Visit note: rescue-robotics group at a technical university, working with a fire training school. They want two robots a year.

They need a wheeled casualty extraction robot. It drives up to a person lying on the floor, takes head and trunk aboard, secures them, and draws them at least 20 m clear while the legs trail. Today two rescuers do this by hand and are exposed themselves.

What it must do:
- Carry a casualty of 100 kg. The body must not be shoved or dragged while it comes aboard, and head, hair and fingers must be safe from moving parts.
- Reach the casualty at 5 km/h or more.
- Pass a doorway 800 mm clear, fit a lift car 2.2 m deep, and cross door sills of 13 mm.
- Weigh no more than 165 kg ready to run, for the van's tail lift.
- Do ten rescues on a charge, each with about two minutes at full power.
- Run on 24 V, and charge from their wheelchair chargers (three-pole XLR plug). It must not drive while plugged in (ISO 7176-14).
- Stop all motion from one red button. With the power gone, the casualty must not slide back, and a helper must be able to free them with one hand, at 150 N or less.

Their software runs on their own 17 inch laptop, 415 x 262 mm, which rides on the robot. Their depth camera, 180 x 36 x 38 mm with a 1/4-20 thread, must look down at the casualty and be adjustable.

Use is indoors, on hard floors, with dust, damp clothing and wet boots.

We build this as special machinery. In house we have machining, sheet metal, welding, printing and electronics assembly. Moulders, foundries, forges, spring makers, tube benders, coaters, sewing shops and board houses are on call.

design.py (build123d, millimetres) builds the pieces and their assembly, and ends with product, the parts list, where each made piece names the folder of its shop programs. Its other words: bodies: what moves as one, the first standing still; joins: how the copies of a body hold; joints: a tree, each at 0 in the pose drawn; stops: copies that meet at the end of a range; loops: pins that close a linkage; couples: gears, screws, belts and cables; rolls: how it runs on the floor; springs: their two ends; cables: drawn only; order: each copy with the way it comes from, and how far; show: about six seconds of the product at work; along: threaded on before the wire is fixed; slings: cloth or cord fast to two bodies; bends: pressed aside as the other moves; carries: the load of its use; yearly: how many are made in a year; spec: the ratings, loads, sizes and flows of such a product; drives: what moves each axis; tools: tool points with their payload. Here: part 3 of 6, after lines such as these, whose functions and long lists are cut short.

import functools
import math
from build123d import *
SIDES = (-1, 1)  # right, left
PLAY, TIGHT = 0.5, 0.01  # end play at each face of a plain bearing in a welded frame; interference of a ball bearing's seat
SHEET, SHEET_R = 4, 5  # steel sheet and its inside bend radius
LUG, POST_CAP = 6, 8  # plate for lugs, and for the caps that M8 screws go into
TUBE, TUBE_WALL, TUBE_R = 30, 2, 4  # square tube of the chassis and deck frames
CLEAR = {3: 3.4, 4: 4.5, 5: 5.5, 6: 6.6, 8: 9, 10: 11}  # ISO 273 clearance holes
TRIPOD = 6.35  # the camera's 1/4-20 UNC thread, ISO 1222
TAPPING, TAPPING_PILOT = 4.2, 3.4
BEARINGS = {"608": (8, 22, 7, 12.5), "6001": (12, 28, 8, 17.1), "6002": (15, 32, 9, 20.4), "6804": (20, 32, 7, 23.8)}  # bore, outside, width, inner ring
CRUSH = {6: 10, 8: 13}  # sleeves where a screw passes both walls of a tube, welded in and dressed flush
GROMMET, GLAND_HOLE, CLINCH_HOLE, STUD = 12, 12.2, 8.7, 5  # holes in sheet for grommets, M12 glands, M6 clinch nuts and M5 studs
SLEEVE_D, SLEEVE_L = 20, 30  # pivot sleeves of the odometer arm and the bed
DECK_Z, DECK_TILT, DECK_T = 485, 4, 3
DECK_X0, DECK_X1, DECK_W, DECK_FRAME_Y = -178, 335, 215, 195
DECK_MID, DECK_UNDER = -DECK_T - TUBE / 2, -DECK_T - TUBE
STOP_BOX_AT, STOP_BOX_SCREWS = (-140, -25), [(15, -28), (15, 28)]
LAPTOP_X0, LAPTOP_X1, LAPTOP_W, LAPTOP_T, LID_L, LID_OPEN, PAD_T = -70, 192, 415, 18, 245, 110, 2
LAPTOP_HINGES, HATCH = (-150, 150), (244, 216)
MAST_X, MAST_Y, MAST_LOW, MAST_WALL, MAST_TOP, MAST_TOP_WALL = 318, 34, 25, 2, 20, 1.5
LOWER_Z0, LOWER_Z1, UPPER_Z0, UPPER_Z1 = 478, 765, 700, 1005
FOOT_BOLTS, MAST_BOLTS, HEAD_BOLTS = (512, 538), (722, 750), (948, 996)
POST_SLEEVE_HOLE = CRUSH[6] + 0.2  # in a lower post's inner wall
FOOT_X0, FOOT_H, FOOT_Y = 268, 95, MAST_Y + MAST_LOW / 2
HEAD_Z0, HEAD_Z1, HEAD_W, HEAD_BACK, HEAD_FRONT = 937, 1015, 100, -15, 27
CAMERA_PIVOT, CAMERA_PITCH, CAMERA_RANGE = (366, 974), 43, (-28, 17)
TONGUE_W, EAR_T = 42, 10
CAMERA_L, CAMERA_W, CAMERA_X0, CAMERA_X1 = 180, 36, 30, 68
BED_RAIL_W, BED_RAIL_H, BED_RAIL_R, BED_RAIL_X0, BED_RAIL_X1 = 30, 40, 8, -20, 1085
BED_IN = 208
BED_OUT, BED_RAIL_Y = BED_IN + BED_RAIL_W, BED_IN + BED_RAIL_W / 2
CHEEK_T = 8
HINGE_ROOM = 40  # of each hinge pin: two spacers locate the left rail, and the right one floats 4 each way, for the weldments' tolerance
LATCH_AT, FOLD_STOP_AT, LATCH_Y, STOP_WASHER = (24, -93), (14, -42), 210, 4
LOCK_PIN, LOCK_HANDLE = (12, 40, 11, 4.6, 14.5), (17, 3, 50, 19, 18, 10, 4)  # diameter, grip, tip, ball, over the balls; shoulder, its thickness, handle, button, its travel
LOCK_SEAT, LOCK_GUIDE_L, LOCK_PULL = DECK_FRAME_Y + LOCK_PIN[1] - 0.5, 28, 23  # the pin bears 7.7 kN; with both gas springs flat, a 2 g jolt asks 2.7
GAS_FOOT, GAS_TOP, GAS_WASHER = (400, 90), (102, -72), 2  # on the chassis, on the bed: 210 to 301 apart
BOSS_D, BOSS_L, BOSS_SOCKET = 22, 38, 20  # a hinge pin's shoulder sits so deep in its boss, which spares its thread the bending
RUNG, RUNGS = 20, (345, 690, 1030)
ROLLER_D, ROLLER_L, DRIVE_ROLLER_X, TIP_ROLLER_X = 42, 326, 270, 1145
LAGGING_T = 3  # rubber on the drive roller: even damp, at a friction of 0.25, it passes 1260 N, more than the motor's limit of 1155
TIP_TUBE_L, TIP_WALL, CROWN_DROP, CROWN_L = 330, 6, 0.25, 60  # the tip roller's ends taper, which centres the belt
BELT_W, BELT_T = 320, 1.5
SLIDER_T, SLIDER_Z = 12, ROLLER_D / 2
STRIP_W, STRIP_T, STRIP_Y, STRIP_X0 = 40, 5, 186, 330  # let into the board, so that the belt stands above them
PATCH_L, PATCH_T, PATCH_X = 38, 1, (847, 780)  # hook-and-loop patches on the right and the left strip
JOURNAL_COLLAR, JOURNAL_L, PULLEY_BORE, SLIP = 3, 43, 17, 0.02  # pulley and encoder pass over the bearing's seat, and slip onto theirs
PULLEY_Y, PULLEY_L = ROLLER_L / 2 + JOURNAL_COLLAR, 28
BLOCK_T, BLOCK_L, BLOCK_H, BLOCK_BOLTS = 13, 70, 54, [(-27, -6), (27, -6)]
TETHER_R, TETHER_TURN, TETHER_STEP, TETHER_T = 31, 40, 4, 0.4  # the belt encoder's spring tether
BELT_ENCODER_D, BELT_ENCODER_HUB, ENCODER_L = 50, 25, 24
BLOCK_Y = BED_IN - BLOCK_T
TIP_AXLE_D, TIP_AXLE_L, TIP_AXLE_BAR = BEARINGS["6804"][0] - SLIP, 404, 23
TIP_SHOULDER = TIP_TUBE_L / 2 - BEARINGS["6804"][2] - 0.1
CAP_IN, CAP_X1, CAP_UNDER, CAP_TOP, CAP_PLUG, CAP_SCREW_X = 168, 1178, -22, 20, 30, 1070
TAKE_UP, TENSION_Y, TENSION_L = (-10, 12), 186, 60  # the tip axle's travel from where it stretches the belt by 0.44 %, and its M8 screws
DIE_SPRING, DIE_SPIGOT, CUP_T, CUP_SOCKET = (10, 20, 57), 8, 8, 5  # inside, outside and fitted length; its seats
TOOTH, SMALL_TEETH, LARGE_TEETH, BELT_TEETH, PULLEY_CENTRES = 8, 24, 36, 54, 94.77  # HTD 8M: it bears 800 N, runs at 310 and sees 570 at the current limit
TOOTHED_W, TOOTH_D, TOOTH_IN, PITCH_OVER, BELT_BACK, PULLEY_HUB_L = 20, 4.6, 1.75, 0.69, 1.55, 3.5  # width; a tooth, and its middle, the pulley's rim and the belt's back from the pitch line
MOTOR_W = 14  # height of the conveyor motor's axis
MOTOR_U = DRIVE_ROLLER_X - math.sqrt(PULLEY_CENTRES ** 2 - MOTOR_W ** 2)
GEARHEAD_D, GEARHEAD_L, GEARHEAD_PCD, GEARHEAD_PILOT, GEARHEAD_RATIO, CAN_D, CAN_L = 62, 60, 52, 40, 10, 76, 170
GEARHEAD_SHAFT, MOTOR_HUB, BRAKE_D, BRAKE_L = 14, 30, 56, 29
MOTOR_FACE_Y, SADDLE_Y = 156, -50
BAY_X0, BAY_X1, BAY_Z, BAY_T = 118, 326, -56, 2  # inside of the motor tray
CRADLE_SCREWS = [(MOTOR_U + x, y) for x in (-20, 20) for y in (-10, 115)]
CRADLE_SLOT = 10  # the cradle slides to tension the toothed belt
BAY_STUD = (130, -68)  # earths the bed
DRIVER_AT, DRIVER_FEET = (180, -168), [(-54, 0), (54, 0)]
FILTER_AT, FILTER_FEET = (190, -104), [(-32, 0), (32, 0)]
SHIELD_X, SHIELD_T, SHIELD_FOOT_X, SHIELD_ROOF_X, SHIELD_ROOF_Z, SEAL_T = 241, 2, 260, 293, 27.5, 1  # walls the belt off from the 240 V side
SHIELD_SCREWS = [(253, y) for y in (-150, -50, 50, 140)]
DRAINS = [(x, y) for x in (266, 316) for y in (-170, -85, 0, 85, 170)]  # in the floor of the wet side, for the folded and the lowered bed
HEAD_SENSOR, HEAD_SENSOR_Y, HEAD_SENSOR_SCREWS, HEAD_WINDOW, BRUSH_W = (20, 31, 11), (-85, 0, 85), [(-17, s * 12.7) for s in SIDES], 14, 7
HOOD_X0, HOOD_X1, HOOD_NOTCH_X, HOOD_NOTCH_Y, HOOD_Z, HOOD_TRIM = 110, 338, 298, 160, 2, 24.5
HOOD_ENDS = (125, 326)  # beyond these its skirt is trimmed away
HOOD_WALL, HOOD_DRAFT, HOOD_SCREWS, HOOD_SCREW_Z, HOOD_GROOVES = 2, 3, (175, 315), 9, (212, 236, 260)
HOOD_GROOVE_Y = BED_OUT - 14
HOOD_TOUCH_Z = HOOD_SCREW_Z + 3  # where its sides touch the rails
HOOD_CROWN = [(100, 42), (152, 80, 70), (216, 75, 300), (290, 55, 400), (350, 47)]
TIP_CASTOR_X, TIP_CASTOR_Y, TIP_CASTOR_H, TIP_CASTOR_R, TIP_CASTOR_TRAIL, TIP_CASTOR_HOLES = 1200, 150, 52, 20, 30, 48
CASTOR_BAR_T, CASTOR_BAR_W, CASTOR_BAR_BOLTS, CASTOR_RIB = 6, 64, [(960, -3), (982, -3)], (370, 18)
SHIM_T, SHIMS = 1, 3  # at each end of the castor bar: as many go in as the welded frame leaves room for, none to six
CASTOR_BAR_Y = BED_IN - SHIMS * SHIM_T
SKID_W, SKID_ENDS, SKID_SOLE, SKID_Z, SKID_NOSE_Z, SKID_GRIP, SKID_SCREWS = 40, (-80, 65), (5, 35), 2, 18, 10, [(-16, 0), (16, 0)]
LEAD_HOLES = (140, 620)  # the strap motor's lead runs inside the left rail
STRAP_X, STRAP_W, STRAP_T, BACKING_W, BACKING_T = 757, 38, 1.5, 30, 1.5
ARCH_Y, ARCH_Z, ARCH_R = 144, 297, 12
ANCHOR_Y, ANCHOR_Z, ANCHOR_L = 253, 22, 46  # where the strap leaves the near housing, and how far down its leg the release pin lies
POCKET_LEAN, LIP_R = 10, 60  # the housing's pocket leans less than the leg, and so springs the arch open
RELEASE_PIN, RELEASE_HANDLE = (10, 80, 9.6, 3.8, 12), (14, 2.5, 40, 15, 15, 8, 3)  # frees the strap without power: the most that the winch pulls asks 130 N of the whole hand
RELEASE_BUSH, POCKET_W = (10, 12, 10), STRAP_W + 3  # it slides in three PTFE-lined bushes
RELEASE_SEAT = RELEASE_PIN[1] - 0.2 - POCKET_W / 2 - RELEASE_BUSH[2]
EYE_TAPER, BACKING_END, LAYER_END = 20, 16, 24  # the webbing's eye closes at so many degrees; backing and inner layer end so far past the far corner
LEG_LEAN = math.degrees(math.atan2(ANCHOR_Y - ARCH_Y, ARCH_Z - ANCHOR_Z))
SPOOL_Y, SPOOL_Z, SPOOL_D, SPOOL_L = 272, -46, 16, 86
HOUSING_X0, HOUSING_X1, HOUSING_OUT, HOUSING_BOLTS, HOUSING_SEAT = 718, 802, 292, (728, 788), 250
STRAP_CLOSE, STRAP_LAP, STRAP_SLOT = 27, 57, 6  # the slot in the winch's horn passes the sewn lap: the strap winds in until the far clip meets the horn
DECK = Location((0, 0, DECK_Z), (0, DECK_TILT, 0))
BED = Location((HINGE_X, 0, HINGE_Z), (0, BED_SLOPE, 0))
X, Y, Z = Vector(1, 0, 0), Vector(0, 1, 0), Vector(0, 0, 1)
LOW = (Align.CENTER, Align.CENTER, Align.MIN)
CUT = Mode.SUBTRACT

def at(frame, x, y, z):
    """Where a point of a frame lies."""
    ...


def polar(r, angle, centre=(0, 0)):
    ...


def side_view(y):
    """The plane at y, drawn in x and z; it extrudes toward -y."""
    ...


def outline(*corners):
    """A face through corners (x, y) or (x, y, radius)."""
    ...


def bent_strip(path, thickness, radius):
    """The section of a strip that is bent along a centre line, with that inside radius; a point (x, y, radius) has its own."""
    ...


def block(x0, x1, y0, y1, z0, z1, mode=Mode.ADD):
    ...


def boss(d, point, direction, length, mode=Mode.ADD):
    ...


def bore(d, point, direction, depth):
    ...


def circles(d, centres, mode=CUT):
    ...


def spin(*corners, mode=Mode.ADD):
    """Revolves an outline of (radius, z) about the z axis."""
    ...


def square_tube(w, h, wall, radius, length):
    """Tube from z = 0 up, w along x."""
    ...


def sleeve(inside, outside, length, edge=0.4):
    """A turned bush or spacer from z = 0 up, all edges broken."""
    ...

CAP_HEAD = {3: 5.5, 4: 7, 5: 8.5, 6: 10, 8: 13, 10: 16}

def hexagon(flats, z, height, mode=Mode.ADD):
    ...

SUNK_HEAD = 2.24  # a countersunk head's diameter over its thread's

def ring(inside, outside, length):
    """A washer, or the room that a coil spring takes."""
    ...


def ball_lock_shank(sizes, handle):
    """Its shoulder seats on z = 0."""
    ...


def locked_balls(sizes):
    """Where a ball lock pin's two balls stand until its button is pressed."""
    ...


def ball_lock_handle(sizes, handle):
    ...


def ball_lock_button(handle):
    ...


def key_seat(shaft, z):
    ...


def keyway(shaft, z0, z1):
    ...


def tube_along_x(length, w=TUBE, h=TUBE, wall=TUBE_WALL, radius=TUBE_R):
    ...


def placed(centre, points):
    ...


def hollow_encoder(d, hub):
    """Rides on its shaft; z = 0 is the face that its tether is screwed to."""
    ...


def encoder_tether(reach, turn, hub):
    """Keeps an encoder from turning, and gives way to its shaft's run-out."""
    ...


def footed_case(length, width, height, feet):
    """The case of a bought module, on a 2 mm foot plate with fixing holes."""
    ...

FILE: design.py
def make_stop_box():
    with BuildPart() as box:
        with BuildSketch():
            RectangleRounded(68, 84, 5)
        extrude(amount=32)
        for x, y in STOP_BOX_SCREWS:
            bore(4, (x, y, 0), Z, 10)
    return box.part


def make_stop_lid():
    with BuildPart() as lid:
        with BuildSketch(Plane.XY.offset(32)):
            RectangleRounded(72, 88, 6)
        extrude(amount=32)
        fillet(lid.edges().group_by(Axis.Z)[-1], 4)
        boss(30, (0, 0, 64), Z, 6)
        with BuildSketch(side_view(-11)):  # the lead's outlet turns down behind the deck
            add(outline((-35, 36), (-45, 36, 3), (-45, 2), (-67, 2), (-67, 60, 6), (-35, 60)))
        extrude(amount=26)
    return lid.part


def make_stop_button():
    with BuildPart() as button:
        spin((0, 70), (11, 70), (11, 76), (20, 76), (20, 84, 4), (10, 87, 30), (0, 87))
    return button.part


def make_laptop():
    length = LAPTOP_X1 - LAPTOP_X0
    with BuildPart() as base:
        with BuildSketch():
            with Locations((-length / 2, 0)):
                RectangleRounded(length, LAPTOP_W, 10)
        extrude(amount=LAPTOP_T)
        chamfer(base.edges().group_by(Axis.Z)[0], 4)
        block(-148, -30, -186, 186, LAPTOP_T - 1.5, LAPTOP_T, CUT)
        with Locations((-89, 0, LAPTOP_T - 1.5)):
            with GridLocations(19, 20.4, 6, 18):
                Box(15, 16.4, 1.5, align=LOW)  # keys
        block(-240, -168, -45, 70, LAPTOP_T - 0.5, LAPTOP_T, CUT)  # touch pad
        for y in LAPTOP_HINGES:
            boss(14, (0, y - 15, LAPTOP_T), Y, 30)
    return base.part


def make_laptop_lid():
    """From its hinge edge along x; the screen faces +z."""
    with BuildPart() as lid:
        with BuildSketch():
            with Locations((LID_L / 2, 0)):
                RectangleRounded(LID_L, LAPTOP_W, 10)
        extrude(amount=-7)
        fillet(lid.edges().group_by(Axis.Z)[0], 3)
        block(24, LID_L - 10, -192, 192, -0.8, 0, CUT)
        for y in LAPTOP_HINGES:
            bore(14, (0, y - 15, 0), Y, 30)
    return lid.part


def make_laptop_pad():
    """Hook-and-loop tape."""
    with BuildPart() as pad:
        Box(200, 50, PAD_T, align=LOW)
    return pad.part


# ---------------------------------------------------------------- mast and camera

def make_mast_foot():
    """Welded over the top and down the back of the mast bearer."""
    back = DECK_X1 - TUBE
    with BuildPart() as foot:
        with BuildSketch(side_view(SHEET)):
            add(outline((FOOT_X0, -DECK_T, 10), (back - 14, DECK_UNDER + TUBE_R, 6), (back, DECK_UNDER + TUBE_R), (back, -DECK_T, TUBE_R), (DECK_X1 - TUBE_R, -DECK_T), (DECK_X1, 4),
                        (DECK_X1, FOOT_H, 14), (290, FOOT_H, 18), (FOOT_X0, 24, 10)))
            circles(CLEAR[6], [tuple(at(DECK.inverse(), MAST_X, 0, z))[::2] for z in FOOT_BOLTS])
        extrude(amount=SHEET)
    return foot.part


def mast_post(size, wall, z0, z1, holes):
    """holes: the screw's size at each height."""
    with BuildPart() as post:
        add(square_tube(size, size, wall, wall + 1.5, z1 - z0))
        for z, d in holes.items():
            bore(CLEAR[d], (0, -size / 2, z - z0), Y, size)
    return post.part


def make_lower_post():
    with BuildPart() as post:
        add(mast_post(MAST_LOW, MAST_WALL, LOWER_Z0, LOWER_Z1, dict.fromkeys(FOOT_BOLTS, 6) | dict.fromkeys(MAST_BOLTS, 5)))
        for z in FOOT_BOLTS:
            bore(POST_SLEEVE_HOLE, (0, -MAST_LOW / 2, z - LOWER_Z0), Y, MAST_WALL)
    return post.part


def make_post_sleeve():
    """Passes the post's inner wall, so that the nut clamps the outer wall to the foot."""
    return sleeve(CLEAR[6], CRUSH[6], MAST_LOW - MAST_WALL, 0.3)


def make_upper_post():
    return mast_post(MAST_TOP, MAST_TOP_WALL, UPPER_Z0, UPPER_Z1, dict.fromkeys(MAST_BOLTS + HEAD_BOLTS, 5))


EAR_Y = TONGUE_W / 2 + 1  # a nylon washer lies each side of the tongue


def make_camera_head():
    """Caps both posts; the origin lies between them, at its underside."""
    pivot = (CAMERA_PIVOT[0] - MAST_X, CAMERA_PIVOT[1] - HEAD_Z0)
    with BuildPart() as head:
        with BuildSketch():
            with Locations(((HEAD_BACK + HEAD_FRONT) / 2, 0)):
                RectangleRounded(HEAD_FRONT - HEAD_BACK, HEAD_W, 5)
        extrude(amount=HEAD_Z1 - HEAD_Z0)
        fillet(head.edges().group_by(Axis.Z)[-1], 4)
        with BuildSketch():
            with Locations((0, -MAST_Y), (0, MAST_Y)):
                RectangleRounded(MAST_TOP + 0.4, MAST_TOP + 0.4, 3)
        extrude(amount=UPPER_Z1 - HEAD_Z0, mode=CUT)
        for side in SIDES:
            with BuildSketch(side_view(side * EAR_Y)):
                add(outline((HEAD_FRONT - 1, pivot[1] - 30), (pivot[0] + 13, pivot[1] - 10, 12), (pivot[0] + 13, pivot[1] + 10, 12), (HEAD_FRONT - 1, pivot[1] + 30)))
                circles(CLEAR[5], [pivot])
            extrude(amount=EAR_T, dir=side * Y)
        for z in HEAD_BOLTS:
            bore(CLEAR[5], (0, -HEAD_W / 2, z - HEAD_Z0), Y, HEAD_W)
    return head.part


def make_camera_cradle():
    """About its pivot, looking along x. Two horns on the tongue meet the head and end its travel."""
    horn, gap = 27, CAMERA_PIVOT[0] - MAST_X - HEAD_FRONT - 0.1
    spread = math.degrees(math.acos(gap / horn))
    upper, lower = polar(horn, 180 - spread + CAMERA_PITCH + CAMERA_RANGE[0]), polar(horn, 180 + spread + CAMERA_PITCH + CAMERA_RANGE[1])
    middle = (CAMERA_X0 + CAMERA_X1) / 2
    with BuildPart() as cradle:
        with BuildSketch(Plane.XZ):
            add(outline((CAMERA_X0 - 2, 20), (-8, 20, 10), upper, (-15, -8, 10), lower, (CAMERA_X0 - 2, -22)))
            circles(CLEAR[5], [(0, 0)])
        extrude(amount=TONGUE_W / 2, both=True)
        with BuildSketch(Plane.XY.offset(-22)):
            with Locations((middle, 0)):
                RectangleRounded(CAMERA_X1 - CAMERA_X0 + 9, CAMERA_W + 9, 8)
        extrude(amount=42)
        with BuildSketch(Plane.XY.offset(-30)):
            with Locations((middle, 0)):
                RectangleRounded(CAMERA_X1 - CAMERA_X0 + 0.4, CAMERA_W + 0.4, 5)
        extrude(amount=60, mode=CUT)
        bore(CLEAR[6], (middle, 0, 0), Y, CAMERA_W)
    return cradle.part


def make_depth_camera():
    middle = (CAMERA_X0 + CAMERA_X1) / 2
    with BuildPart() as camera:
        with BuildSketch(Plane.XY.offset(-CAMERA_L / 2)):
            with Locations((middle, 0)):
                RectangleRounded(CAMERA_X1 - CAMERA_X0, CAMERA_W, 5)
        extrude(amount=CAMERA_L)
        for end in SIDES:  # end panels
            block(CAMERA_X0 + 4, CAMERA_X1 - 4, -13, 13, end * (CAMERA_L / 2 - 1), end * CAMERA_L, CUT)
        for z, d in ((-52, 18), (34, 12), (58, 16)):  # projector, colour and infrared lenses
            bore(d, (CAMERA_X1, 0, z), -X, 2)
        bore(TRIPOD, (middle, CAMERA_W / 2, 0), -Y, 8)
    return camera.part


# ---------------------------------------------------------------- bed frame

RAIL_BOLTS = placed((DRIVE_ROLLER_X, 0), BLOCK_BOLTS) + CASTOR_BAR_BOLTS + [(x, 0) for x in HOUSING_BOLTS]


def hood_screw(side, x):
    """Where a hood screw meets the rail, and the way square to the hood's drafted side."""
    return Vector(x, side * BED_OUT, HOOD_SCREW_Z), Vector(0, side * polar(1, HOOD_DRAFT)[0], polar(1, HOOD_DRAFT)[1])


def bed_rail_holes(side):
    """Diameter, point, direction and depth of each hole, about the rail's own axis."""
    outer = side * BED_RAIL_W / 2
    through = [(SLEEVE_D, 0, 0)] + [(CRUSH[6], x, z) for x, z in RAIL_BOLTS]
    holes = [(d, Vector(x - BED_RAIL_X0, outer, z), -side * Y, BED_RAIL_W) for d, x, z in through]
    holes += [(CLEAR[4], Vector(CAP_SCREW_X - BED_RAIL_X0, outer, 0), -side * Y, 4)]
    holes += [(TAPPING_PILOT, Vector(x - BED_RAIL_X0, outer, HOOD_SCREW_Z) + hood_screw(side, x)[1] * 0.2, -hood_screw(side, x)[1], 4) for x in HOOD_SCREWS]
    return holes + [(GROMMET, Vector(x - BED_RAIL_X0, -outer, 0), side * Y, 4) for x in LEAD_HOLES if side > 0]


def bed_rail(side):
    with BuildPart() as rail:
        tube_along_x(BED_RAIL_X1 - BED_RAIL_X0, BED_RAIL_W, BED_RAIL_H, TUBE_WALL, BED_RAIL_R)
        for hole in bed_rail_holes(side):
            bore(*hole)
    return rail.part


def make_right_bed_rail():
    return bed_rail(-1)


def make_left_bed_rail():
    return bed_rail(1)


RUNG_Z = SLIDER_Z - SLIDER_T - RUNG / 2


def make_bed_rung():
    with BuildPart() as rung:
        tube_along_x(2 * BED_IN, RUNG, RUNG, TUBE_WALL, TUBE_R)
        for side in SIDES:
            bore(CLEAR[5], (BED_IN + side * STRIP_Y, 0, RUNG / 2), -Z, RUNG)
    return rung.part


def make_latch_lug():
    """Welded under the left rail."""
    x, z = LATCH_AT
    with BuildPart() as lug:
        with BuildSketch(side_view(CHEEK_T)):
            add(outline((-6, -BED_RAIL_H / 2), (-6, -56, 30), (x - 18, z - 20, 17), (x + 16, z - 20, 17), (x + 54, -BED_RAIL_H / 2)))
            circles(SLEEVE_D + 0.2, [LATCH_AT])
            circles(10.2, [FOLD_STOP_AT])
        extrude(amount=CHEEK_T)
    return lug.part


def make_lock_guide():
    """Welded through the latch lug."""
    return sleeve(LOCK_PIN[0] + 0.1, SLEEVE_D, LOCK_GUIDE_L)


def make_gas_spring_lug():
    """Welded round the motor tray's rear corner."""
    (x, z), rear, under = GAS_TOP, BAY_X0 - BAY_T, BAY_Z - BAY_T
    with BuildPart() as lug:
        with BuildSketch(side_view(LUG)):
            add(outline((rear, under + 36), (x - 13, z + 14, 20), (x - 13, z - 13, 12), (x + 16, z - 13, 20), (rear + 28, under), (rear, under, 2 * BAY_T)))
            circles(8.5, [GAS_TOP])
        extrude(amount=LUG)
    return lug.part


BAY_FEET = placed(DRIVER_AT, DRIVER_FEET) + placed(FILTER_AT, FILTER_FEET)
BAY_PORTS = (-186, -158, -104, 180, -131)  # leads come in through the rear wall


def make_motor_tray():
    """Under the hood, between the rails; its front wall dips under the returning belt."""
    mid = BAY_T / 2
    with BuildPart() as tray:
        with BuildSketch(Plane.XZ):
            add(bent_strip([(BAY_X0 - mid, 20), (BAY_X0 - mid, BAY_Z - mid), (BAY_X1 + mid, BAY_Z - mid), (BAY_X1 + mid, 6)], BAY_T, BAY_T))
        extrude(amount=BED_IN, both=True)
        block(BAY_X1 - 1, BAY_X1 + 5, -BELT_W / 2 - 8, BELT_W / 2 + 8, -27, 10, CUT)
        with BuildSketch(Plane.XY.offset(BAY_Z)):
            with Locations(*CRADLE_SCREWS):
                SlotCenterToCenter(CRADLE_SLOT, CLEAR[6])
            with Locations(*DRAINS):
                SlotOverall(60, 6, rotation=90)
            circles(STUD, [BAY_STUD], Mode.ADD)
            circles(CLEAR[4], SHIELD_SCREWS, Mode.ADD)
        extrude(amount=-BAY_T, mode=CUT)
        for x, y in BAY_FEET:
            bore(TAPPING_PILOT, (x, y, BAY_Z), -Z, BAY_T)
        for y in BAY_PORTS:
            bore(GLAND_HOLE, (BAY_X0, y, 0), -X, BAY_T)
    return tray.part


def make_tray_side():
    """Closes the motor tray under the rail, so that no finger reaches the toothed belt."""
    top = -BLOCK_H / 2 - 0.5
    with BuildPart() as side:
        with BuildSketch(side_view(BAY_T)):
            add(outline((BAY_X0, top), (BAY_X0, BAY_Z, BAY_T + 1), (BAY_X1, BAY_Z, BAY_T + 1), (BAY_X1, top)))
            with Locations(((BAY_X0 + BAY_X1) / 2, (top + BAY_Z) / 2)):
                with GridLocations(46, 9, 4, 2):
                    SlotOverall(38, 4, mode=CUT)  # vents
        extrude(amount=BAY_T)
    return side.part

SHIELD_Y, SHIELD_TOP = BED_IN - BAY_T - 1, SHIELD_ROOF_Z + SHIELD_T
HEAD_SENSORS = [(SHIELD_ROOF_X, y) for y in HEAD_SENSOR_Y]
HEAD_SCREWS = [screw for sensor in HEAD_SENSORS for screw in placed(sensor, HEAD_SENSOR_SCREWS)]
HEAD_SENSOR_Z = SHIELD_TOP + HEAD_SENSOR[2] / 2


def make_belt_shield():
    """Foot, wall and roof round the drive roller: what the belt sheds stays before it, and drains.."""
    mid, belt = SHIELD_T / 2, ROLLER_L / 2
    wall, foot, roof = SHIELD_X + mid, BAY_Z + SEAL_T + mid, SHIELD_ROOF_Z + mid
    with BuildPart() as shield:
        with BuildSketch(Plane.XZ):
            add(bent_strip([(SHIELD_FOOT_X, foot), (wall, foot), (wall, roof), (SHIELD_ROOF_X, roof)], SHIELD_T, SHIELD_T))
        extrude(amount=SHIELD_Y, both=True)
        for y0, y1, z in ((belt, BED_IN, BAY_Z + 10), (-belt, -BED_IN, SHIELD_ROOF_Z - 5), (-belt - 17, -BED_IN, BAY_Z + 26)):  # clear of pulley, encoder and bearing block
            block(SHIELD_X, SHIELD_ROOF_X, y0, y1, z, SHIELD_TOP, CUT)
        for x, y in SHIELD_SCREWS:
            bore(TAPPING_PILOT, (x, y, BAY_Z + SEAL_T), Z, SHIELD_T)
        for x, y in HEAD_SCREWS:
            bore(3, (x, y, SHIELD_ROOF_Z), Z, SHIELD_T)
    return shield.part


def make_shield_seal():
    x0 = SHIELD_X + 2 * SHIELD_T
    with BuildPart() as seal:
        with BuildSketch():
            with Locations(((x0 + SHIELD_FOOT_X) / 2, 0)):
                Rectangle(SHIELD_FOOT_X - x0, 2 * SHIELD_Y)
            circles(CLEAR[4], SHIELD_SCREWS)
        extrude(amount=SEAL_T)
    return seal.part


def make_brush_strip():
    """Its pile sweeps the belt, and keeps hair and cords out of the hood."""
    with BuildPart() as brush:
        block(-BRUSH_W, 0, -BELT_W / 2, BELT_W / 2, ROLLER_D / 2 + BELT_T, SHIELD_ROOF_Z)
    return brush.part


def make_head_sensor():
    """Lies on its side, its lens at x = 0."""
    length, width, height = HEAD_SENSOR
    with BuildPart() as sensor:
        block(-length, 0, -width / 2, width / 2, 0, height)
        block(-0.5, 0, -6.5, 6.5, 2, height - 2, CUT)
        for x, y in HEAD_SENSOR_SCREWS:
            bore(CLEAR[3], (x, y, 0), Z, height)
    return sensor.part


def make_slider_board():
    """Rebated along both edges for the side strips, and slotted under them for the take-up springs."""
    end, slot = BED_RAIL_X1 - 1, RUNGS[-1] + 8
    edge = [(DRIVE_ROLLER_X + 27, ROLLER_L / 2), (STRIP_X0, ROLLER_L / 2, 6), (STRIP_X0, BED_IN - 2), (end, BED_IN - 2), (end, TENSION_Y + 8), (slot, TENSION_Y + 8, 6), (slot, TENSION_Y - 8, 6), (end, TENSION_Y - 8),
            (end, ROLLER_L / 2, 6), (TIP_ROLLER_X - 33, ROLLER_L / 2)]
    with BuildPart() as board:
        with BuildSketch():
            add(outline(*edge, *[(c[0], -c[1], *c[2:]) for c in edge[::-1]]))
            circles(CLEAR[5], [(x, s * STRIP_Y) for x in RUNGS for s in SIDES])
        extrude(amount=-SLIDER_T)
        for side in SIDES:
            block(DRIVE_ROLLER_X, TIP_ROLLER_X, side * (STRIP_Y - STRIP_W / 2), side * BED_IN, -STRIP_T, 0, CUT)
    return board.part


def make_side_strip():
    with BuildPart() as strip:
        block(0, BED_RAIL_X1 - 1 - STRIP_X0, -STRIP_W / 2, STRIP_W / 2, -STRIP_T, 0)
        with Locations(*[(x - STRIP_X0, 0, 0) for x in RUNGS]):
            CounterSinkHole(CLEAR[5] / 2, SUNK_HEAD * 5 / 2, counter_sink_angle=90)
    return strip.part


def make_strip_patch():
    with BuildPart() as patch:
        Box(PATCH_L, STRIP_W - 2, PATCH_T, align=LOW)
    return patch.part


THRUST_X = RUNGS[-1] + RUNG / 2 + SHEET
CUP_X = THRUST_X + DIE_SPRING[2]


def die_seat(t):
    """The outside of a die spring's seat, from its back up."""
    r, rim = DIE_SPRING[0] / 2 - 0.2, DIE_SPRING[1] / 2
    return (rim, 0), (rim, t), (r, t), (r, t + DIE_SPIGOT - 1), (r - 1, t + DIE_SPIGOT), (0, t + DIE_SPIGOT)


def make_thrust_pad():
    """Welded on the last rung, for a take-up spring."""
    with BuildPart() as pad:
        spin((0, 0), *die_seat(SHEET))
    return pad.part


def make_thrust_cup():
    """Rides on the tip of a tension screw."""
    with BuildPart() as cup:
        spin((0, CUP_SOCKET), (4.1, CUP_SOCKET), (4.1, 0), *die_seat(CUP_T))
    return cup.part


def make_hinge_pin():
    """ISO 7379 shoulder screw 12 x 60."""
    length = BOSS_SOCKET + HINGE_ROOM
    with BuildPart() as pin:
        spin((0, -16), (4.2, -16), (5, -15), (5, -3), (4, -3), (4, 0), (5.5, 0), (6, 0.5), (6, length), (9, length), (9, length + 8, 1), (0, length + 8))
        hexagon(6, length + 3, 6, CUT)
    return pin.part


def make_lock_pin():
    with BuildPart() as pin:
        add(ball_lock_shank(LOCK_PIN, LOCK_HANDLE))
        bore(LOCK_PIN[3] + 0.1, locked_balls(LOCK_PIN)[0] - X * LOCK_PIN[3], X, 2 * LOCK_PIN[0])
    return pin.part


def make_lock_ball():
    with BuildPart() as ball:
        Sphere(LOCK_PIN[3] / 2)
    return ball.part


def make_lock_handle():
    return ball_lock_handle(LOCK_PIN, LOCK_HANDLE)


def make_lock_button():
    return ball_lock_button(LOCK_HANDLE)


CASTOR_BAR_THREADS = [at(BED, x, 0, z) - X * TIP_CASTOR_X for x, z in CASTOR_BAR_BOLTS]


def make_castor_bar():
    """Level under the bed, about the floor under the castors' swivels."""
    half, low = CASTOR_BAR_Y - CASTOR_BAR_T / 2, TIP_CASTOR_H + CASTOR_BAR_T / 2
    with BuildPart() as bar:
        with BuildSketch(Plane.YZ):
            add(bent_strip([(-half, 125), (-half, low), (half, low), (half, 125)], CASTOR_BAR_T, 6))
        extrude(amount=CASTOR_BAR_W / 2, both=True)
        with BuildSketch(Plane.XZ):
            add(outline((-CASTOR_BAR_W / 2, 0), (CASTOR_BAR_W / 2, 0), (CASTOR_BAR_W / 2, 96, 4), (-CASTOR_BAR_W / 2, 117, 4)))
        extrude(amount=BED_OUT, both=True, mode=Mode.INTERSECT)
        for point in CASTOR_BAR_THREADS:
            bore(6, point - Y * BED_OUT, Y, 2 * BED_OUT)
        for x, y in TIP_CASTOR_SCREWS + SKID_SCREWS:
            bore(6, (x, y, TIP_CASTOR_H), Z, CASTOR_BAR_T)
    return bar.part


TIP_CASTOR_SCREWS = [(x * TIP_CASTOR_HOLES / 2, s * TIP_CASTOR_Y + y * TIP_CASTOR_HOLES / 2) for s in SIDES for x in SIDES for y in SIDES]


def make_castor_shim():
    (x0, z), (x1, _) = CASTOR_BAR_BOLTS
    with BuildPart() as shim:
        with BuildSketch():
            with Locations(((x0 + x1) / 2, z)):
                RectangleRounded(x1 - x0 + 20, 18, 3)
            circles(CLEAR[6], CASTOR_BAR_BOLTS)
        extrude(amount=SHIM_T)
    return shim.part


def make_castor_rib():
    """Welded upright along the castor bar's rear edge, for the skid's load."""
    length, height = CASTOR_RIB
    with BuildPart() as rib:
        with BuildSketch():
            add(outline((-length / 2, 0), (length / 2, 0), (length / 2, height / 2), (length / 4, height), (-length / 4, height), (-length / 2, height / 2)))
        extrude(amount=LUG)
    return rib.part


def make_sill_skid():
    (rear, front), half = SKID_ENDS, CASTOR_BAR_W / 2
    with BuildPart() as skid:
        with BuildSketch(Plane.XZ):
            add(outline((rear, SKID_NOSE_Z, 3), (SKID_SOLE[0], SKID_Z, 40), (SKID_SOLE[1], SKID_Z, 20), (front, SKID_NOSE_Z, 3), (front, SKID_NOSE_Z + 10, 3), (half, TIP_CASTOR_H), (-half, TIP_CASTOR_H), (rear, SKID_NOSE_Z + 10, 3)))
        extrude(amount=SKID_W / 2, both=True)
        for x, y in SKID_SCREWS:
            bore(CLEAR[6], (x, y, 0), Z, TIP_CASTOR_H)
            bore(19, (x, y, 0), Z, TIP_CASTOR_H - SKID_GRIP)
    return skid.part


def make_castor_plate():
    """Bought machine castor; the plate's top is the origin."""
    with BuildPart() as plate:
        with BuildSketch():
            RectangleRounded(60, 60, 5)
            with GridLocations(TIP_CASTOR_HOLES, TIP_CASTOR_HOLES, 2, 2):
                Circle(CLEAR[6] / 2, mode=CUT)
        extrude(amount=-2)
        spin((0, -2), (18, -2), (18, -6), (4.5, -6), (4.5, -11.7), (6.5, -11.7), (6.5, -13.5), (0, -13.5))
    return plate.part


def make_castor_fork():
    axle = TIP_CASTOR_R - TIP_CASTOR_H
    with BuildPart() as fork:
        with BuildSketch(Plane.YZ):
            add(bent_strip([(-16.25, axle - 8), (-16.25, -10.25), (16.25, -10.25), (16.25, axle - 8)], 2.5, 2))
        extrude(amount=2 * TIP_CASTOR_TRAIL, both=True)
        with BuildSketch(Plane.XZ):
            add(outline((-18, -9), (-TIP_CASTOR_TRAIL - 14, axle - 7, 5), (-TIP_CASTOR_TRAIL + 4, axle - 7, 5), (18, -15), (18, -9)))
        extrude(amount=20, both=True, mode=Mode.INTERSECT)
        boss(38, (0, 0, -6), -Z, 3.5)
        bore(9.2, (0, 0, 0), -Z, 12)
        boss(8, (-TIP_CASTOR_TRAIL, -17.5, axle), Y, 35)
    return fork.part


def make_castor_wheel():
    """Crowned, so that it swivels under load without scrubbing."""
    with BuildPart() as wheel:
        spin((4.05, -14.8), (7, -14.8), (7, -14), (TIP_CASTOR_R, -14, 12), (TIP_CASTOR_R, 14, 12), (7, 14), (7, 14.8), (4.05, 14.8))
    return wheel.part


# ---------------------------------------------------------------- conveyor

def make_roller_tube():
    """The tip roller, about its middle, with a 6804 seat in each end."""
    _, outside, width, _ = BEARINGS["6804"]
    r, end, seat = ROLLER_D / 2, TIP_TUBE_L / 2, (outside - TIGHT) / 2
    edge = [(r, end - CROWN_L), (r - CROWN_DROP, end), (seat + 0.5, end), (seat, end - 0.5), (seat, end - width), (r - TIP_WALL, end - width)]
    with BuildPart() as tube:
        spin(*edge, *[(x, -z) for x, z in edge[::-1]])
    return tube.part


JOURNAL_D = BEARINGS["6002"][0]
JOURNAL_KEY_Z = JOURNAL_COLLAR + PULLEY_L / 2


def make_drive_roller():
    """One piece with both its journals, about its middle."""
    core, end, hub, seat = ROLLER_D / 2 - LAGGING_T, ROLLER_L / 2, (PULLEY_BORE - SLIP) / 2, (JOURNAL_D + TIGHT) / 2
    step = PULLEY_Y + PULLEY_L - 0.2
    edge = [(core, end - 0.5), (core - 0.5, end), (11, end), (11, PULLEY_Y), (hub, PULLEY_Y), (hub, step - 0.5), (seat, step), (seat, end + JOURNAL_L - 1), (seat - 1, end + JOURNAL_L), (0, end + JOURNAL_L)]
    with BuildPart() as roller:
        spin(*edge, *[(x, -z) for x, z in edge[::-1]])
        for side in SIDES:
            key_seat(PULLEY_BORE, side * (end + JOURNAL_KEY_Z))
    return roller.part


def make_roller_lagging():
    return ring(ROLLER_D - 2 * LAGGING_T, ROLLER_D, ROLLER_L)


def make_journal_spacer():
    return ring(JOURNAL_D + 0.2, 20, BLOCK_Y - PULLEY_Y - PULLEY_L)


TETHER_SCREWS = [polar(s * TETHER_R, TETHER_TURN) for s in SIDES]


def make_bearing_block():
    """Its inner face on z = 0, with a 6002 seat."""
    _, outside, width, _ = BEARINGS["6002"]
    with BuildPart() as housing:
        with BuildSketch():
            RectangleRounded(BLOCK_L, BLOCK_H, 8)
            Circle(outside / 2 - 3, mode=CUT)
            circles(6, [(x, s * z) for x, z in BLOCK_BOLTS for s in SIDES])
        extrude(amount=BLOCK_T)
        bore(outside - TIGHT, (0, 0, 0), Z, width)
        Cone(outside / 2 + 0.5, outside / 2, 0.5, align=LOW, mode=CUT)
        for x, y in TETHER_SCREWS:
            bore(CLEAR[3], (x, y, 0), Z, BLOCK_T)
            bore(6.5, (x, y, BLOCK_T), -Z, 4)
    return housing.part


def make_belt_encoder():
    return hollow_encoder(BELT_ENCODER_D, BELT_ENCODER_HUB)


def make_belt_encoder_tether():
    """A nut sits in each wing."""
    with BuildPart() as tether:
        add(encoder_tether(TETHER_R, TETHER_TURN, BELT_ENCODER_HUB))
        for x, y in TETHER_SCREWS:
            boss(6, (x, y, 0), -Z, 3)
            bore(3, (x, y, 0), -Z, 3)
    return tether.part


def make_belt_encoder_hub():
    with BuildPart() as hub:
        add(ring(PULLEY_BORE, BELT_ENCODER_HUB, PULLEY_L))
        keyway(PULLEY_BORE, 0, PULLEY_L)
    return hub.part


TOOTHED_Z = (PULLEY_HUB_L + PULLEY_L) / 2  # the belt's middle, from the end of a pulley's hub


def pitch_radius(teeth):
    return teeth * TOOTH / (2 * math.pi)


def belt_teeth():
    """The middle of each tooth of the toothed belt, about the large pulley, with the small one on -x."""
    large, small = pitch_radius(LARGE_TEETH), pitch_radius(SMALL_TEETH)
    lean = math.asin((large - small) / PULLEY_CENTRES)
    run, wrap = PULLEY_CENTRES * math.cos(lean), large * (math.pi / 2 + lean)
    teeth = []
    for k in range(BELT_TEETH // 2 + 1):
        s = k * TOOTH
        if s <= wrap:
            x, y = polar(large - TOOTH_IN, math.degrees(s / large))
        elif s <= wrap + run:
            x, y = polar(s - wrap, 180 + math.degrees(lean), polar(large - TOOTH_IN, 90 + math.degrees(lean)))
        else:
            x, y = polar(small - TOOTH_IN, 90 + math.degrees(lean + (s - wrap - run) / small), (-PULLEY_CENTRES, 0))
        teeth += [(x, y)] + [(x, -y)] * (0 < k < BELT_TEETH // 2)
    return teeth


def belt_loop(large, small, centres):
    """The outline round two wheels: one at the origin, the other on -x."""
    lean = 90 + math.degrees(math.asin((large - small) / centres))
    with BuildSketch() as loop:
        with BuildLine():
            first = ThreePointArc(*[polar(large, a) for a in (-lean, 0, lean)])
            second = ThreePointArc(*[polar(small, a, (-centres, 0)) for a in (lean, 180, -lean)])
            Line(first @ 1, second @ 0)
            Line(second @ 1, first @ 0)
        make_face()
    return loop.sketch


def make_toothed_belt():
    large, small = pitch_radius(LARGE_TEETH), pitch_radius(SMALL_TEETH)
    with BuildPart() as belt:
        with BuildSketch():
            add(belt_loop(large + BELT_BACK, small + BELT_BACK, PULLEY_CENTRES))
            add(belt_loop(large - PITCH_OVER, small - PITCH_OVER, PULLEY_CENTRES), mode=CUT)
            circles(TOOTH_D, belt_teeth(), Mode.ADD)
        extrude(amount=TOOTHED_W / 2, both=True)
    return belt.part


def timing_pulley(teeth, hub, shaft):
    """HTD 8M for a 20 mm belt, with a keyway; the hub's end on z = 0."""
    r = pitch_radius(teeth)
    with BuildPart() as pulley:
        Cylinder(hub / 2, PULLEY_HUB_L, align=LOW)
        for z in (PULLEY_HUB_L, PULLEY_L - 1.5):
            boss(2 * r + 5, (0, 0, z), Z, 1.5)
        with BuildSketch(Plane.XY.offset(PULLEY_HUB_L + 1.5)):
            Circle(r - PITCH_OVER)
            with PolarLocations(r - TOOTH_IN, teeth):
                Circle(TOOTH_D / 2 + 0.3, mode=CUT)
        extrude(amount=PULLEY_L - PULLEY_HUB_L - 3)
        bore(shaft, (0, 0, 0), Z, PULLEY_L)
        keyway(shaft, 0, PULLEY_L)
    return pulley.part


def make_roller_pulley():
    return timing_pulley(LARGE_TEETH, 50, PULLEY_BORE)


def make_motor_pulley():
    """Its key takes the torque; the set screw, under a groove, only keeps it in line."""
    with BuildPart() as pulley:
        add(timing_pulley(SMALL_TEETH, MOTOR_HUB, GEARHEAD_SHAFT))
        bore(4, (0, 0, TOOTHED_Z), Y, MOTOR_HUB / 2)
        bore(4.4, (0, MOTOR_HUB / 2, TOOTHED_Z), Y, MOTOR_HUB)
    return pulley.part


GEARHEAD_SCREWS = [polar(GEARHEAD_PCD / 2, 45 + 90 * k) for k in range(4)]


def make_gearhead():
    """Planetary head of the conveyor motor; its mounting face on z = 0."""
    with BuildPart() as case:
        spin((4.1, -GEARHEAD_L), (GEARHEAD_D / 2, -GEARHEAD_L), (GEARHEAD_D / 2, 0), (GEARHEAD_PILOT / 2, 0), (GEARHEAD_PILOT / 2, 3), (GEARHEAD_SHAFT / 2 + 0.05, 3), (GEARHEAD_SHAFT / 2 + 0.05, -20), (25, -20), (25, 6 - GEARHEAD_L), (4.1, 6 - GEARHEAD_L))
        for x, y in GEARHEAD_SCREWS:
            bore(5, (x, y, 0), -Z, 11)
    return case.part


def make_planet_carrier():
    out = PULLEY_Y + PULLEY_L - MOTOR_FACE_Y
    with BuildPart() as carrier:
        spin((0, -32), (8, -32), (8, 6.2 - GEARHEAD_L), (24.5, 6.2 - GEARHEAD_L), (24.5, -20.2), (GEARHEAD_SHAFT / 2, -20.2), (GEARHEAD_SHAFT / 2, out - 0.5), (GEARHEAD_SHAFT / 2 - 0.5, out), (0, out))
        key_seat(GEARHEAD_SHAFT, out - PULLEY_L / 2)
    return carrier.part


def make_conveyor_stator():
    z0, z1 = -GEARHEAD_L - CAN_L, -GEARHEAD_L
    with BuildPart() as can:
        spin((4.05, z0), (CAN_D / 2, z0, 5), (CAN_D / 2, z1), (4.05, z1), (4.05, z1 - 8), (34.5, z1 - 8), (34.5, z1 - 26), (26.5, z1 - 26), (26.5, z0 + 50), (34.5, z0 + 50), (34.5, z0 + 12), (4.05, z0 + 12))
    return can.part


def make_conveyor_armature():
    z0, z1 = -GEARHEAD_L - CAN_L, -GEARHEAD_L
    steps = [(20, z0 - 9), (4, z0 - 5), (9, z0 + 12.2), (15, z0 + 18), (25.5, z0 + 44), (9, z1 - 20), (4, z1 - 8.2), (7.5, z1 + 8), (0, -34)]
    with BuildPart() as rotor:
        spin((0, steps[0][1]), *[p for (r, z), (_, end) in zip(steps, steps[1:]) for p in ((r, z), (r, end))], (0, steps[-1][1]))
    return rotor.part


def make_conveyor_brake():
    """Spring-applied, round a disc on the armature's tail: it holds the belt whenever the motor has no supply."""
    z0 = -GEARHEAD_L - CAN_L
    with BuildPart() as brake:
        spin((4.5, z0), (BRAKE_D / 2, z0), (BRAKE_D / 2, z0 - BRAKE_L, 4), (0, z0 - BRAKE_L), (0, z0 - 9.3), (22, z0 - 9.3), (22, z0 - 4.7), (4.5, z0 - 4.7))
    return brake.part


def make_motor_cradle():
    """Face plate and saddle of the conveyor motor, about the motor's axis."""
    floor = BAY_Z - MOTOR_W + SHEET / 2
    with BuildPart() as cradle:
        with BuildSketch(Plane.YZ):
            add(bent_strip([(SADDLE_Y, -22), (SADDLE_Y, floor), (MOTOR_FACE_Y + SHEET / 2, floor), (MOTOR_FACE_Y + SHEET / 2, 36)], SHEET, SHEET_R))
        extrude(amount=36, both=True)
        fillet(cradle.edges().filter_by(Axis.Y).group_by(Axis.Z)[-1], 16)
        bore(CAN_D, (0, SADDLE_Y - SHEET, 0), Y, 2 * SHEET)
        bore(GEARHEAD_PILOT + 0.3, (0, MOTOR_FACE_Y, 0), Y, SHEET)
        for x, z in GEARHEAD_SCREWS:
            bore(CLEAR[5], (x, MOTOR_FACE_Y, z), Y, SHEET)
        for x, y in CRADLE_SCREWS:
            bore(CLINCH_HOLE, (x - MOTOR_U, y, floor - SHEET), Z, 2 * SHEET)
    return cradle.part


def make_conveyor_driver():
    with BuildPart() as driver:
        add(footed_case(94, 66, 38, DRIVER_FEET))
        with Locations((0, 0, 38)):
            with GridLocations(0, 9, 1, 6):
                Box(80, 2.5, 10, align=LOW)  # heat sink
    return driver.part


def make_mains_filter():
    return footed_case(50, 44, 30, FILTER_FEET)


def make_tip_axle():
    """Its shoulders locate the bearings' inner rings."""
    r, end = TIP_AXLE_D / 2, TIP_AXLE_L / 2
    edge = [(TIP_AXLE_BAR / 2, TIP_SHOULDER), (r, TIP_SHOULDER), (r, end - 0.8), (r - 0.8, end), (0, end)]
    with BuildPart() as axle:
        spin(*edge, *[(x, -z) for x, z in edge[::-1]])
        for side in SIDES:
            bore(8, (-TIP_AXLE_D, 0, side * TENSION_Y), X, 2 * TIP_AXLE_D)
    return axle.part


def make_tip_spacer():
    return ring(20.2, 23, CAP_IN - TIP_TUBE_L / 2 - PLAY)


def tip_cap(side):
    """Plugs the rail's end, and guides the tip axle in a slot; the belt's pull passes it by, through screw and spring. The rail's end is x = 0."""
    length, axle = CAP_X1 - BED_RAIL_X1, TIP_ROLLER_X - BED_RAIL_X1
    with BuildPart() as cap:
        with BuildSketch(side_view(side * CAP_IN)):
            add(outline((0, CAP_UNDER), (length, CAP_UNDER, 16), (length, CAP_TOP, 22), (0, CAP_TOP)))
        extrude(amount=BED_OUT + 2 - CAP_IN, dir=side * Y)
        fillet(cap.faces().sort_by(Axis((0, 0, 0), side * Y))[-1].edges().sort_by(Axis.X)[1:], 9)
        with BuildSketch(Plane.YZ):
            with Locations((side * BED_RAIL_Y, 0)):
                RectangleRounded(BED_RAIL_W - 2 * TUBE_WALL - 0.4, BED_RAIL_H - 2 * TUBE_WALL - 0.4, BED_RAIL_R - TUBE_WALL)
        extrude(amount=-CAP_PLUG)
        chamfer(cap.edges().group_by(Axis.X)[0], 1)
        with BuildSketch(side_view(side * CAP_IN)):
            with Locations((axle + sum(TAKE_UP) / 2, 0)):
                SlotCenterToCenter(TAKE_UP[1] - TAKE_UP[0], TIP_AXLE_D + 0.42)
        extrude(amount=TIP_AXLE_L / 2 + 1 - CAP_IN, dir=side * Y, mode=CUT)
        bore(DIE_SPRING[1] + 1, (0, side * TENSION_Y, 0), X, axle + TAKE_UP[0])
        bore(CAP_HEAD[8] + 1, (length, side * TENSION_Y, 0), -X, length - axle)
        bore(TAPPING_PILOT, (CAP_SCREW_X - BED_RAIL_X1, side * BED_OUT, 0), -side * Y, 16)
        block(4, 20, side * (TENSION_Y + 14), side * (BED_OUT - 12), CAP_UNDER, CAP_TOP - 6, CUT)  # cored from below
    return cap.part


def make_right_tip_cap():
    return tip_cap(-1)


def make_left_tip_cap():
    return tip_cap(1)


def make_conveyor_belt():
    """About the tip roller."""
    centres = TIP_ROLLER_X - DRIVE_ROLLER_X
    with BuildPart() as belt:
        with BuildSketch(Plane.XZ):
            add(belt_loop(ROLLER_D / 2 + BELT_T, ROLLER_D / 2 + BELT_T, centres))
            add(belt_loop(ROLLER_D / 2, ROLLER_D / 2, centres), mode=CUT)
        extrude(amount=BELT_W / 2, both=True)
    return belt.part


CROWN = outline(*HOOD_CROWN, (HOOD_CROWN[-1][0], -20), (HOOD_CROWN[0][0], -20))
HOOD_GROOVE_Z = [max(p.Y for p in CROWN.outer_wire().intersect(Axis((x, 0, 0), Y))) - 0.7 for x in HOOD_GROOVES]


@functools.cache
def hood_form(wall, foot):
    """The hood's outside (wall 0 is the tool it is drawn over), from the height foot up."""
    grow = wall + (HOOD_TOUCH_Z - foot) * math.tan(math.radians(HOOD_DRAFT))
    x0, x1, notch = HOOD_X0 + HOOD_WALL - grow, HOOD_X1 - HOOD_WALL + grow, HOOD_NOTCH_X - HOOD_WALL + grow
    edge = [(x0, BED_OUT + grow, 12 + grow), (x1, BED_OUT + grow, 9 + grow), (x1, HOOD_NOTCH_Y + HOOD_WALL - grow, 9 + grow), (notch, HOOD_NOTCH_Y + HOOD_WALL - grow, 12 - grow)]
    with BuildPart() as form:
        extrude(Plane.XY.offset(foot) * outline(*edge, *[(x, -y, r) for x, y, r in edge[::-1]]), 90 - foot, taper=HOOD_DRAFT)
        with BuildSketch(Plane.XZ):
            add(CROWN)
            if wall < HOOD_WALL:
                offset(amount=wall - HOOD_WALL)
        extrude(amount=2 * BED_OUT, both=True, mode=Mode.INTERSECT)
        walls = form.faces().filter_by(lambda f: abs(f.normal_at().Z) < 0.5).edges()
        fillet([e for e in form.faces().filter_by(lambda f: f.normal_at().Z > 0.5).edges() if e in walls], 4 + wall)
    return form.part


def make_hood():
    with BuildPart() as hood:
        add(hood_form(HOOD_WALL, HOOD_Z))
        add(hood_form(0, HOOD_Z - 2), mode=CUT)
        for x0, x1, half in ((HOOD_X0 - 8, HOOD_ENDS[0], BED_OUT + 8), (HOOD_NOTCH_X - 10, HOOD_X1, BED_IN), (HOOD_ENDS[1], HOOD_X1 + 8, BED_OUT + 8)):  # the end walls clear rails and belt
            block(x0, x1, -half, half, 0, HOOD_TRIM, CUT)
        for x, z in zip(HOOD_GROOVES, HOOD_GROOVE_Z):
            revolve(Pos(x, 0, z + 2) * outline((0, -HOOD_GROOVE_Y - 2), (2, -HOOD_GROOVE_Y - 2, 1.9), (2, HOOD_GROOVE_Y + 2, 1.9), (0, HOOD_GROOVE_Y + 2)), Axis((x, 0, z + 2), Y), mode=CUT)
        for side in SIDES:
            for x in HOOD_SCREWS:
                point, normal = hood_screw(side, x)
                bore(CLEAR[4], point - normal, normal, 6)
        for x, y in HEAD_SENSORS:
            bore(HEAD_WINDOW, (x, y, HEAD_SENSOR_Z), X, 8)
    return hood.part


# ---------------------------------------------------------------- strap: drawn in y and z of the bed, about the strap's middle

LEG = Vector(*polar(1, 90 - LEG_LEAN))  # up the anchored leg
LEG_OUT = Vector(-LEG.Y, LEG.X)
POCKET = Vector(*polar(1, 90 - POCKET_LEAN))  # up the anchor's pocket
POCKET_OUT = Vector(-POCKET.Y, POCKET.X)
UP = Vector(0, 1)
ANCHOR = Vector(-ANCHOR_Y, ANCHOR_Z)
ARCH_CORNERS = [Vector(-ARCH_Y, ARCH_Z), Vector(ARCH_Y, ARCH_Z)]
TAIL_REACH = Vector(SPOOL_Y, SPOOL_Z) - ARCH_CORNERS[1]
TAIL_R = (SPOOL_D + STRAP_T) / 2
TAIL_LEAN = math.degrees(math.atan2(TAIL_REACH.X, -TAIL_REACH.Y) + math.asin((TAIL_R + (STRAP_T - BACKING_T) / 2) / TAIL_REACH.length))
TAIL = Vector(*polar(1, TAIL_LEAN - 90))  # down the wound leg
TAIL_OUT = Vector(-TAIL.Y, TAIL.X)
EYE_R = RELEASE_PIN[0] / 2 + 0.1
RELEASE_OUT = EYE_R + BACKING_T / 2  # the pin's middle, outward from the backing's


def in_pocket(up, out):
    """A point so far up the anchor's pocket from the release pin, and outward from the backing's middle."""
    return tuple(ANCHOR + POCKET * (up - ANCHOR_L) + POCKET_OUT * out)[:2]


def arch(offset, beyond, radius):
    """The bend at the lip, both corners and the far end of a layer that lies so far outward from the backing's middle."""
    outs, radii = (POCKET_OUT, LEG_OUT, UP, TAIL_OUT), (radius + LIP_R - ARCH_R, radius, radius, 0)
    corners = [corner + (before + after) * offset / (1 + before.dot(after)) for corner, before, after in zip((ANCHOR, *ARCH_CORNERS), outs, outs[1:])]
    return [(p.X, p.Y, r) for p, r in zip((*corners, ARCH_CORNERS[1] + TAIL * beyond + TAIL_OUT * offset), radii)]


def across(point, x=0):
    return Vector(x, point.X, point.Y)


def make_strap_backing():
    """Spring strip that holds the slack strap open, wholly inside the webbing."""
    with BuildPart() as strip:
        with BuildSketch(Plane.YZ):
            add(bent_strip([in_pocket(-3, 0), *arch(0, BACKING_END, ARCH_R)], BACKING_T, ARCH_R))
        extrude(amount=BACKING_W / 2, both=True)
        ends = strip.faces().filter_by(lambda f: abs(f.area - BACKING_W * BACKING_T) < 0.01)
        fillet(ends.edges().filter_by(Axis.X, reverse=True), 6)
    return strip.part


def make_strap():
    """One length of webbing, folded round the release pin: its two layers are sewn together along both edges, over the backing."""
    layer, eye, taper = (BACKING_T + STRAP_T) / 2, EYE_R + STRAP_T / 2, math.radians(EYE_TAPER)
    wide = RELEASE_OUT + eye * math.tan(math.pi / 4 + taper / 2)
    fold = [(*in_pocket(-eye, -layer), STRAP_T), in_pocket(-eye, wide), in_pocket((wide - layer) / math.tan(taper) - eye, layer)]
    with BuildPart() as strap:
        with BuildSketch(Plane.YZ):
            add(bent_strip([*arch(-layer, LAYER_END, ARCH_R - STRAP_T)[::-1], *fold, *arch(layer, LAYER_END + STRAP_LAP, ARCH_R + BACKING_T)], STRAP_T, EYE_R))
        extrude(amount=STRAP_W / 2, both=True)
    return strap.part


def make_release_pin():
    with BuildPart() as pin:
        add(ball_lock_shank(RELEASE_PIN, RELEASE_HANDLE))
        with Locations(*locked_balls(RELEASE_PIN)):
            Sphere(RELEASE_PIN[3] / 2)
    return pin.part


def make_release_handle():
    return ball_lock_handle(RELEASE_PIN, RELEASE_HANDLE)


def make_release_button():
    return ball_lock_button(RELEASE_HANDLE)


def make_release_bush():
    """ISO 3547 wrapped bush, as pressed in."""
    d, outside, length = RELEASE_BUSH
    return sleeve(d + 0.04, outside, length, 0.2)


RELEASE_BUSHES = (-POCKET_W / 2 - RELEASE_BUSH[2], POCKET_W / 2, RELEASE_SEAT - RELEASE_BUSH[2])
TAIL_WRAP = 300
SPOOL_SCREWS, SPOOL_SCREW_TURN = (-10, 10), -90


def make_strap_tail():
    """Sewn under the strap's end, and wound on the spool."""
    spool, top = Vector(SPOOL_Y, SPOOL_Z), ARCH_CORNERS[1] + TAIL * (LAYER_END + 2) + TAIL_OUT * (BACKING_T - STRAP_T) / 2
    with BuildPart() as tail:
        with BuildSketch(Plane.YZ):
            with BuildLine():
                ends = []
                for side in SIDES:
                    turn = ThreePointArc(*[polar(TAIL_R + side * STRAP_T / 2, TAIL_LEAN - TAIL_WRAP * f, (spool.X, spool.Y)) for f in (0, 0.5, 1)])
                    ends.append((Line(top + TAIL_OUT * side * STRAP_T / 2, turn @ 0) @ 0, turn @ 1))
                for a, b in zip(*ends):
                    Line(a, b)
            make_face()
        extrude(amount=STRAP_W / 2, both=True)
        for x in SPOOL_SCREWS:
            bore(CLEAR[3], across(spool, x), (0, *polar(1, SPOOL_SCREW_TURN)), SPOOL_D)
    return tail.part


def make_corner_clip():
    """Slips over a corner of the strap from the side; the corner's bisector is z."""
    half = (90 + LEG_LEAN) / 2
    with BuildPart() as clip:
        with BuildSketch(Plane.YZ):
            with Locations((0, -3)):
                RectangleRounded(26, 20, 5)
        extrude(amount=27, both=True)
        chamfer(clip.edges().group_by(Axis.X)[0] + clip.edges().group_by(Axis.X)[-1], 1)
        with BuildSketch(Plane.YZ.offset(-STRAP_W / 2)):
            add(bent_strip([polar(30, -90 - half), (0, 0), polar(30, half - 90)], 2 * STRAP_T + BACKING_T + 0.3, ARCH_R - STRAP_T - 0.15))
        extrude(amount=60, mode=CUT)
    return clip.part


def strap_housing(side, corners):
    """What both housings share: a body that hooks round the rail, and two bolts."""
    with BuildPart() as housing:
        with BuildSketch(Plane.YZ.offset(HOUSING_X0 - STRAP_X)):
            add(outline(*[(side * y, z, r) for y, z, r in corners]))
        extrude(amount=HOUSING_X1 - HOUSING_X0)
        block(-60, 60, side * BED_IN, side * BED_OUT, -BED_RAIL_H / 2 - 0.3, BED_RAIL_H / 2 + 0.3, CUT)
        for x in HOUSING_BOLTS:
            bore(CLEAR[6], (x - STRAP_X, side * BED_OUT, 0), side * Y, HOUSING_SEAT - BED_OUT)
            bore(12, (x - STRAP_X, side * HOUSING_SEAT, 0), side * Y, 60)
    return housing.part
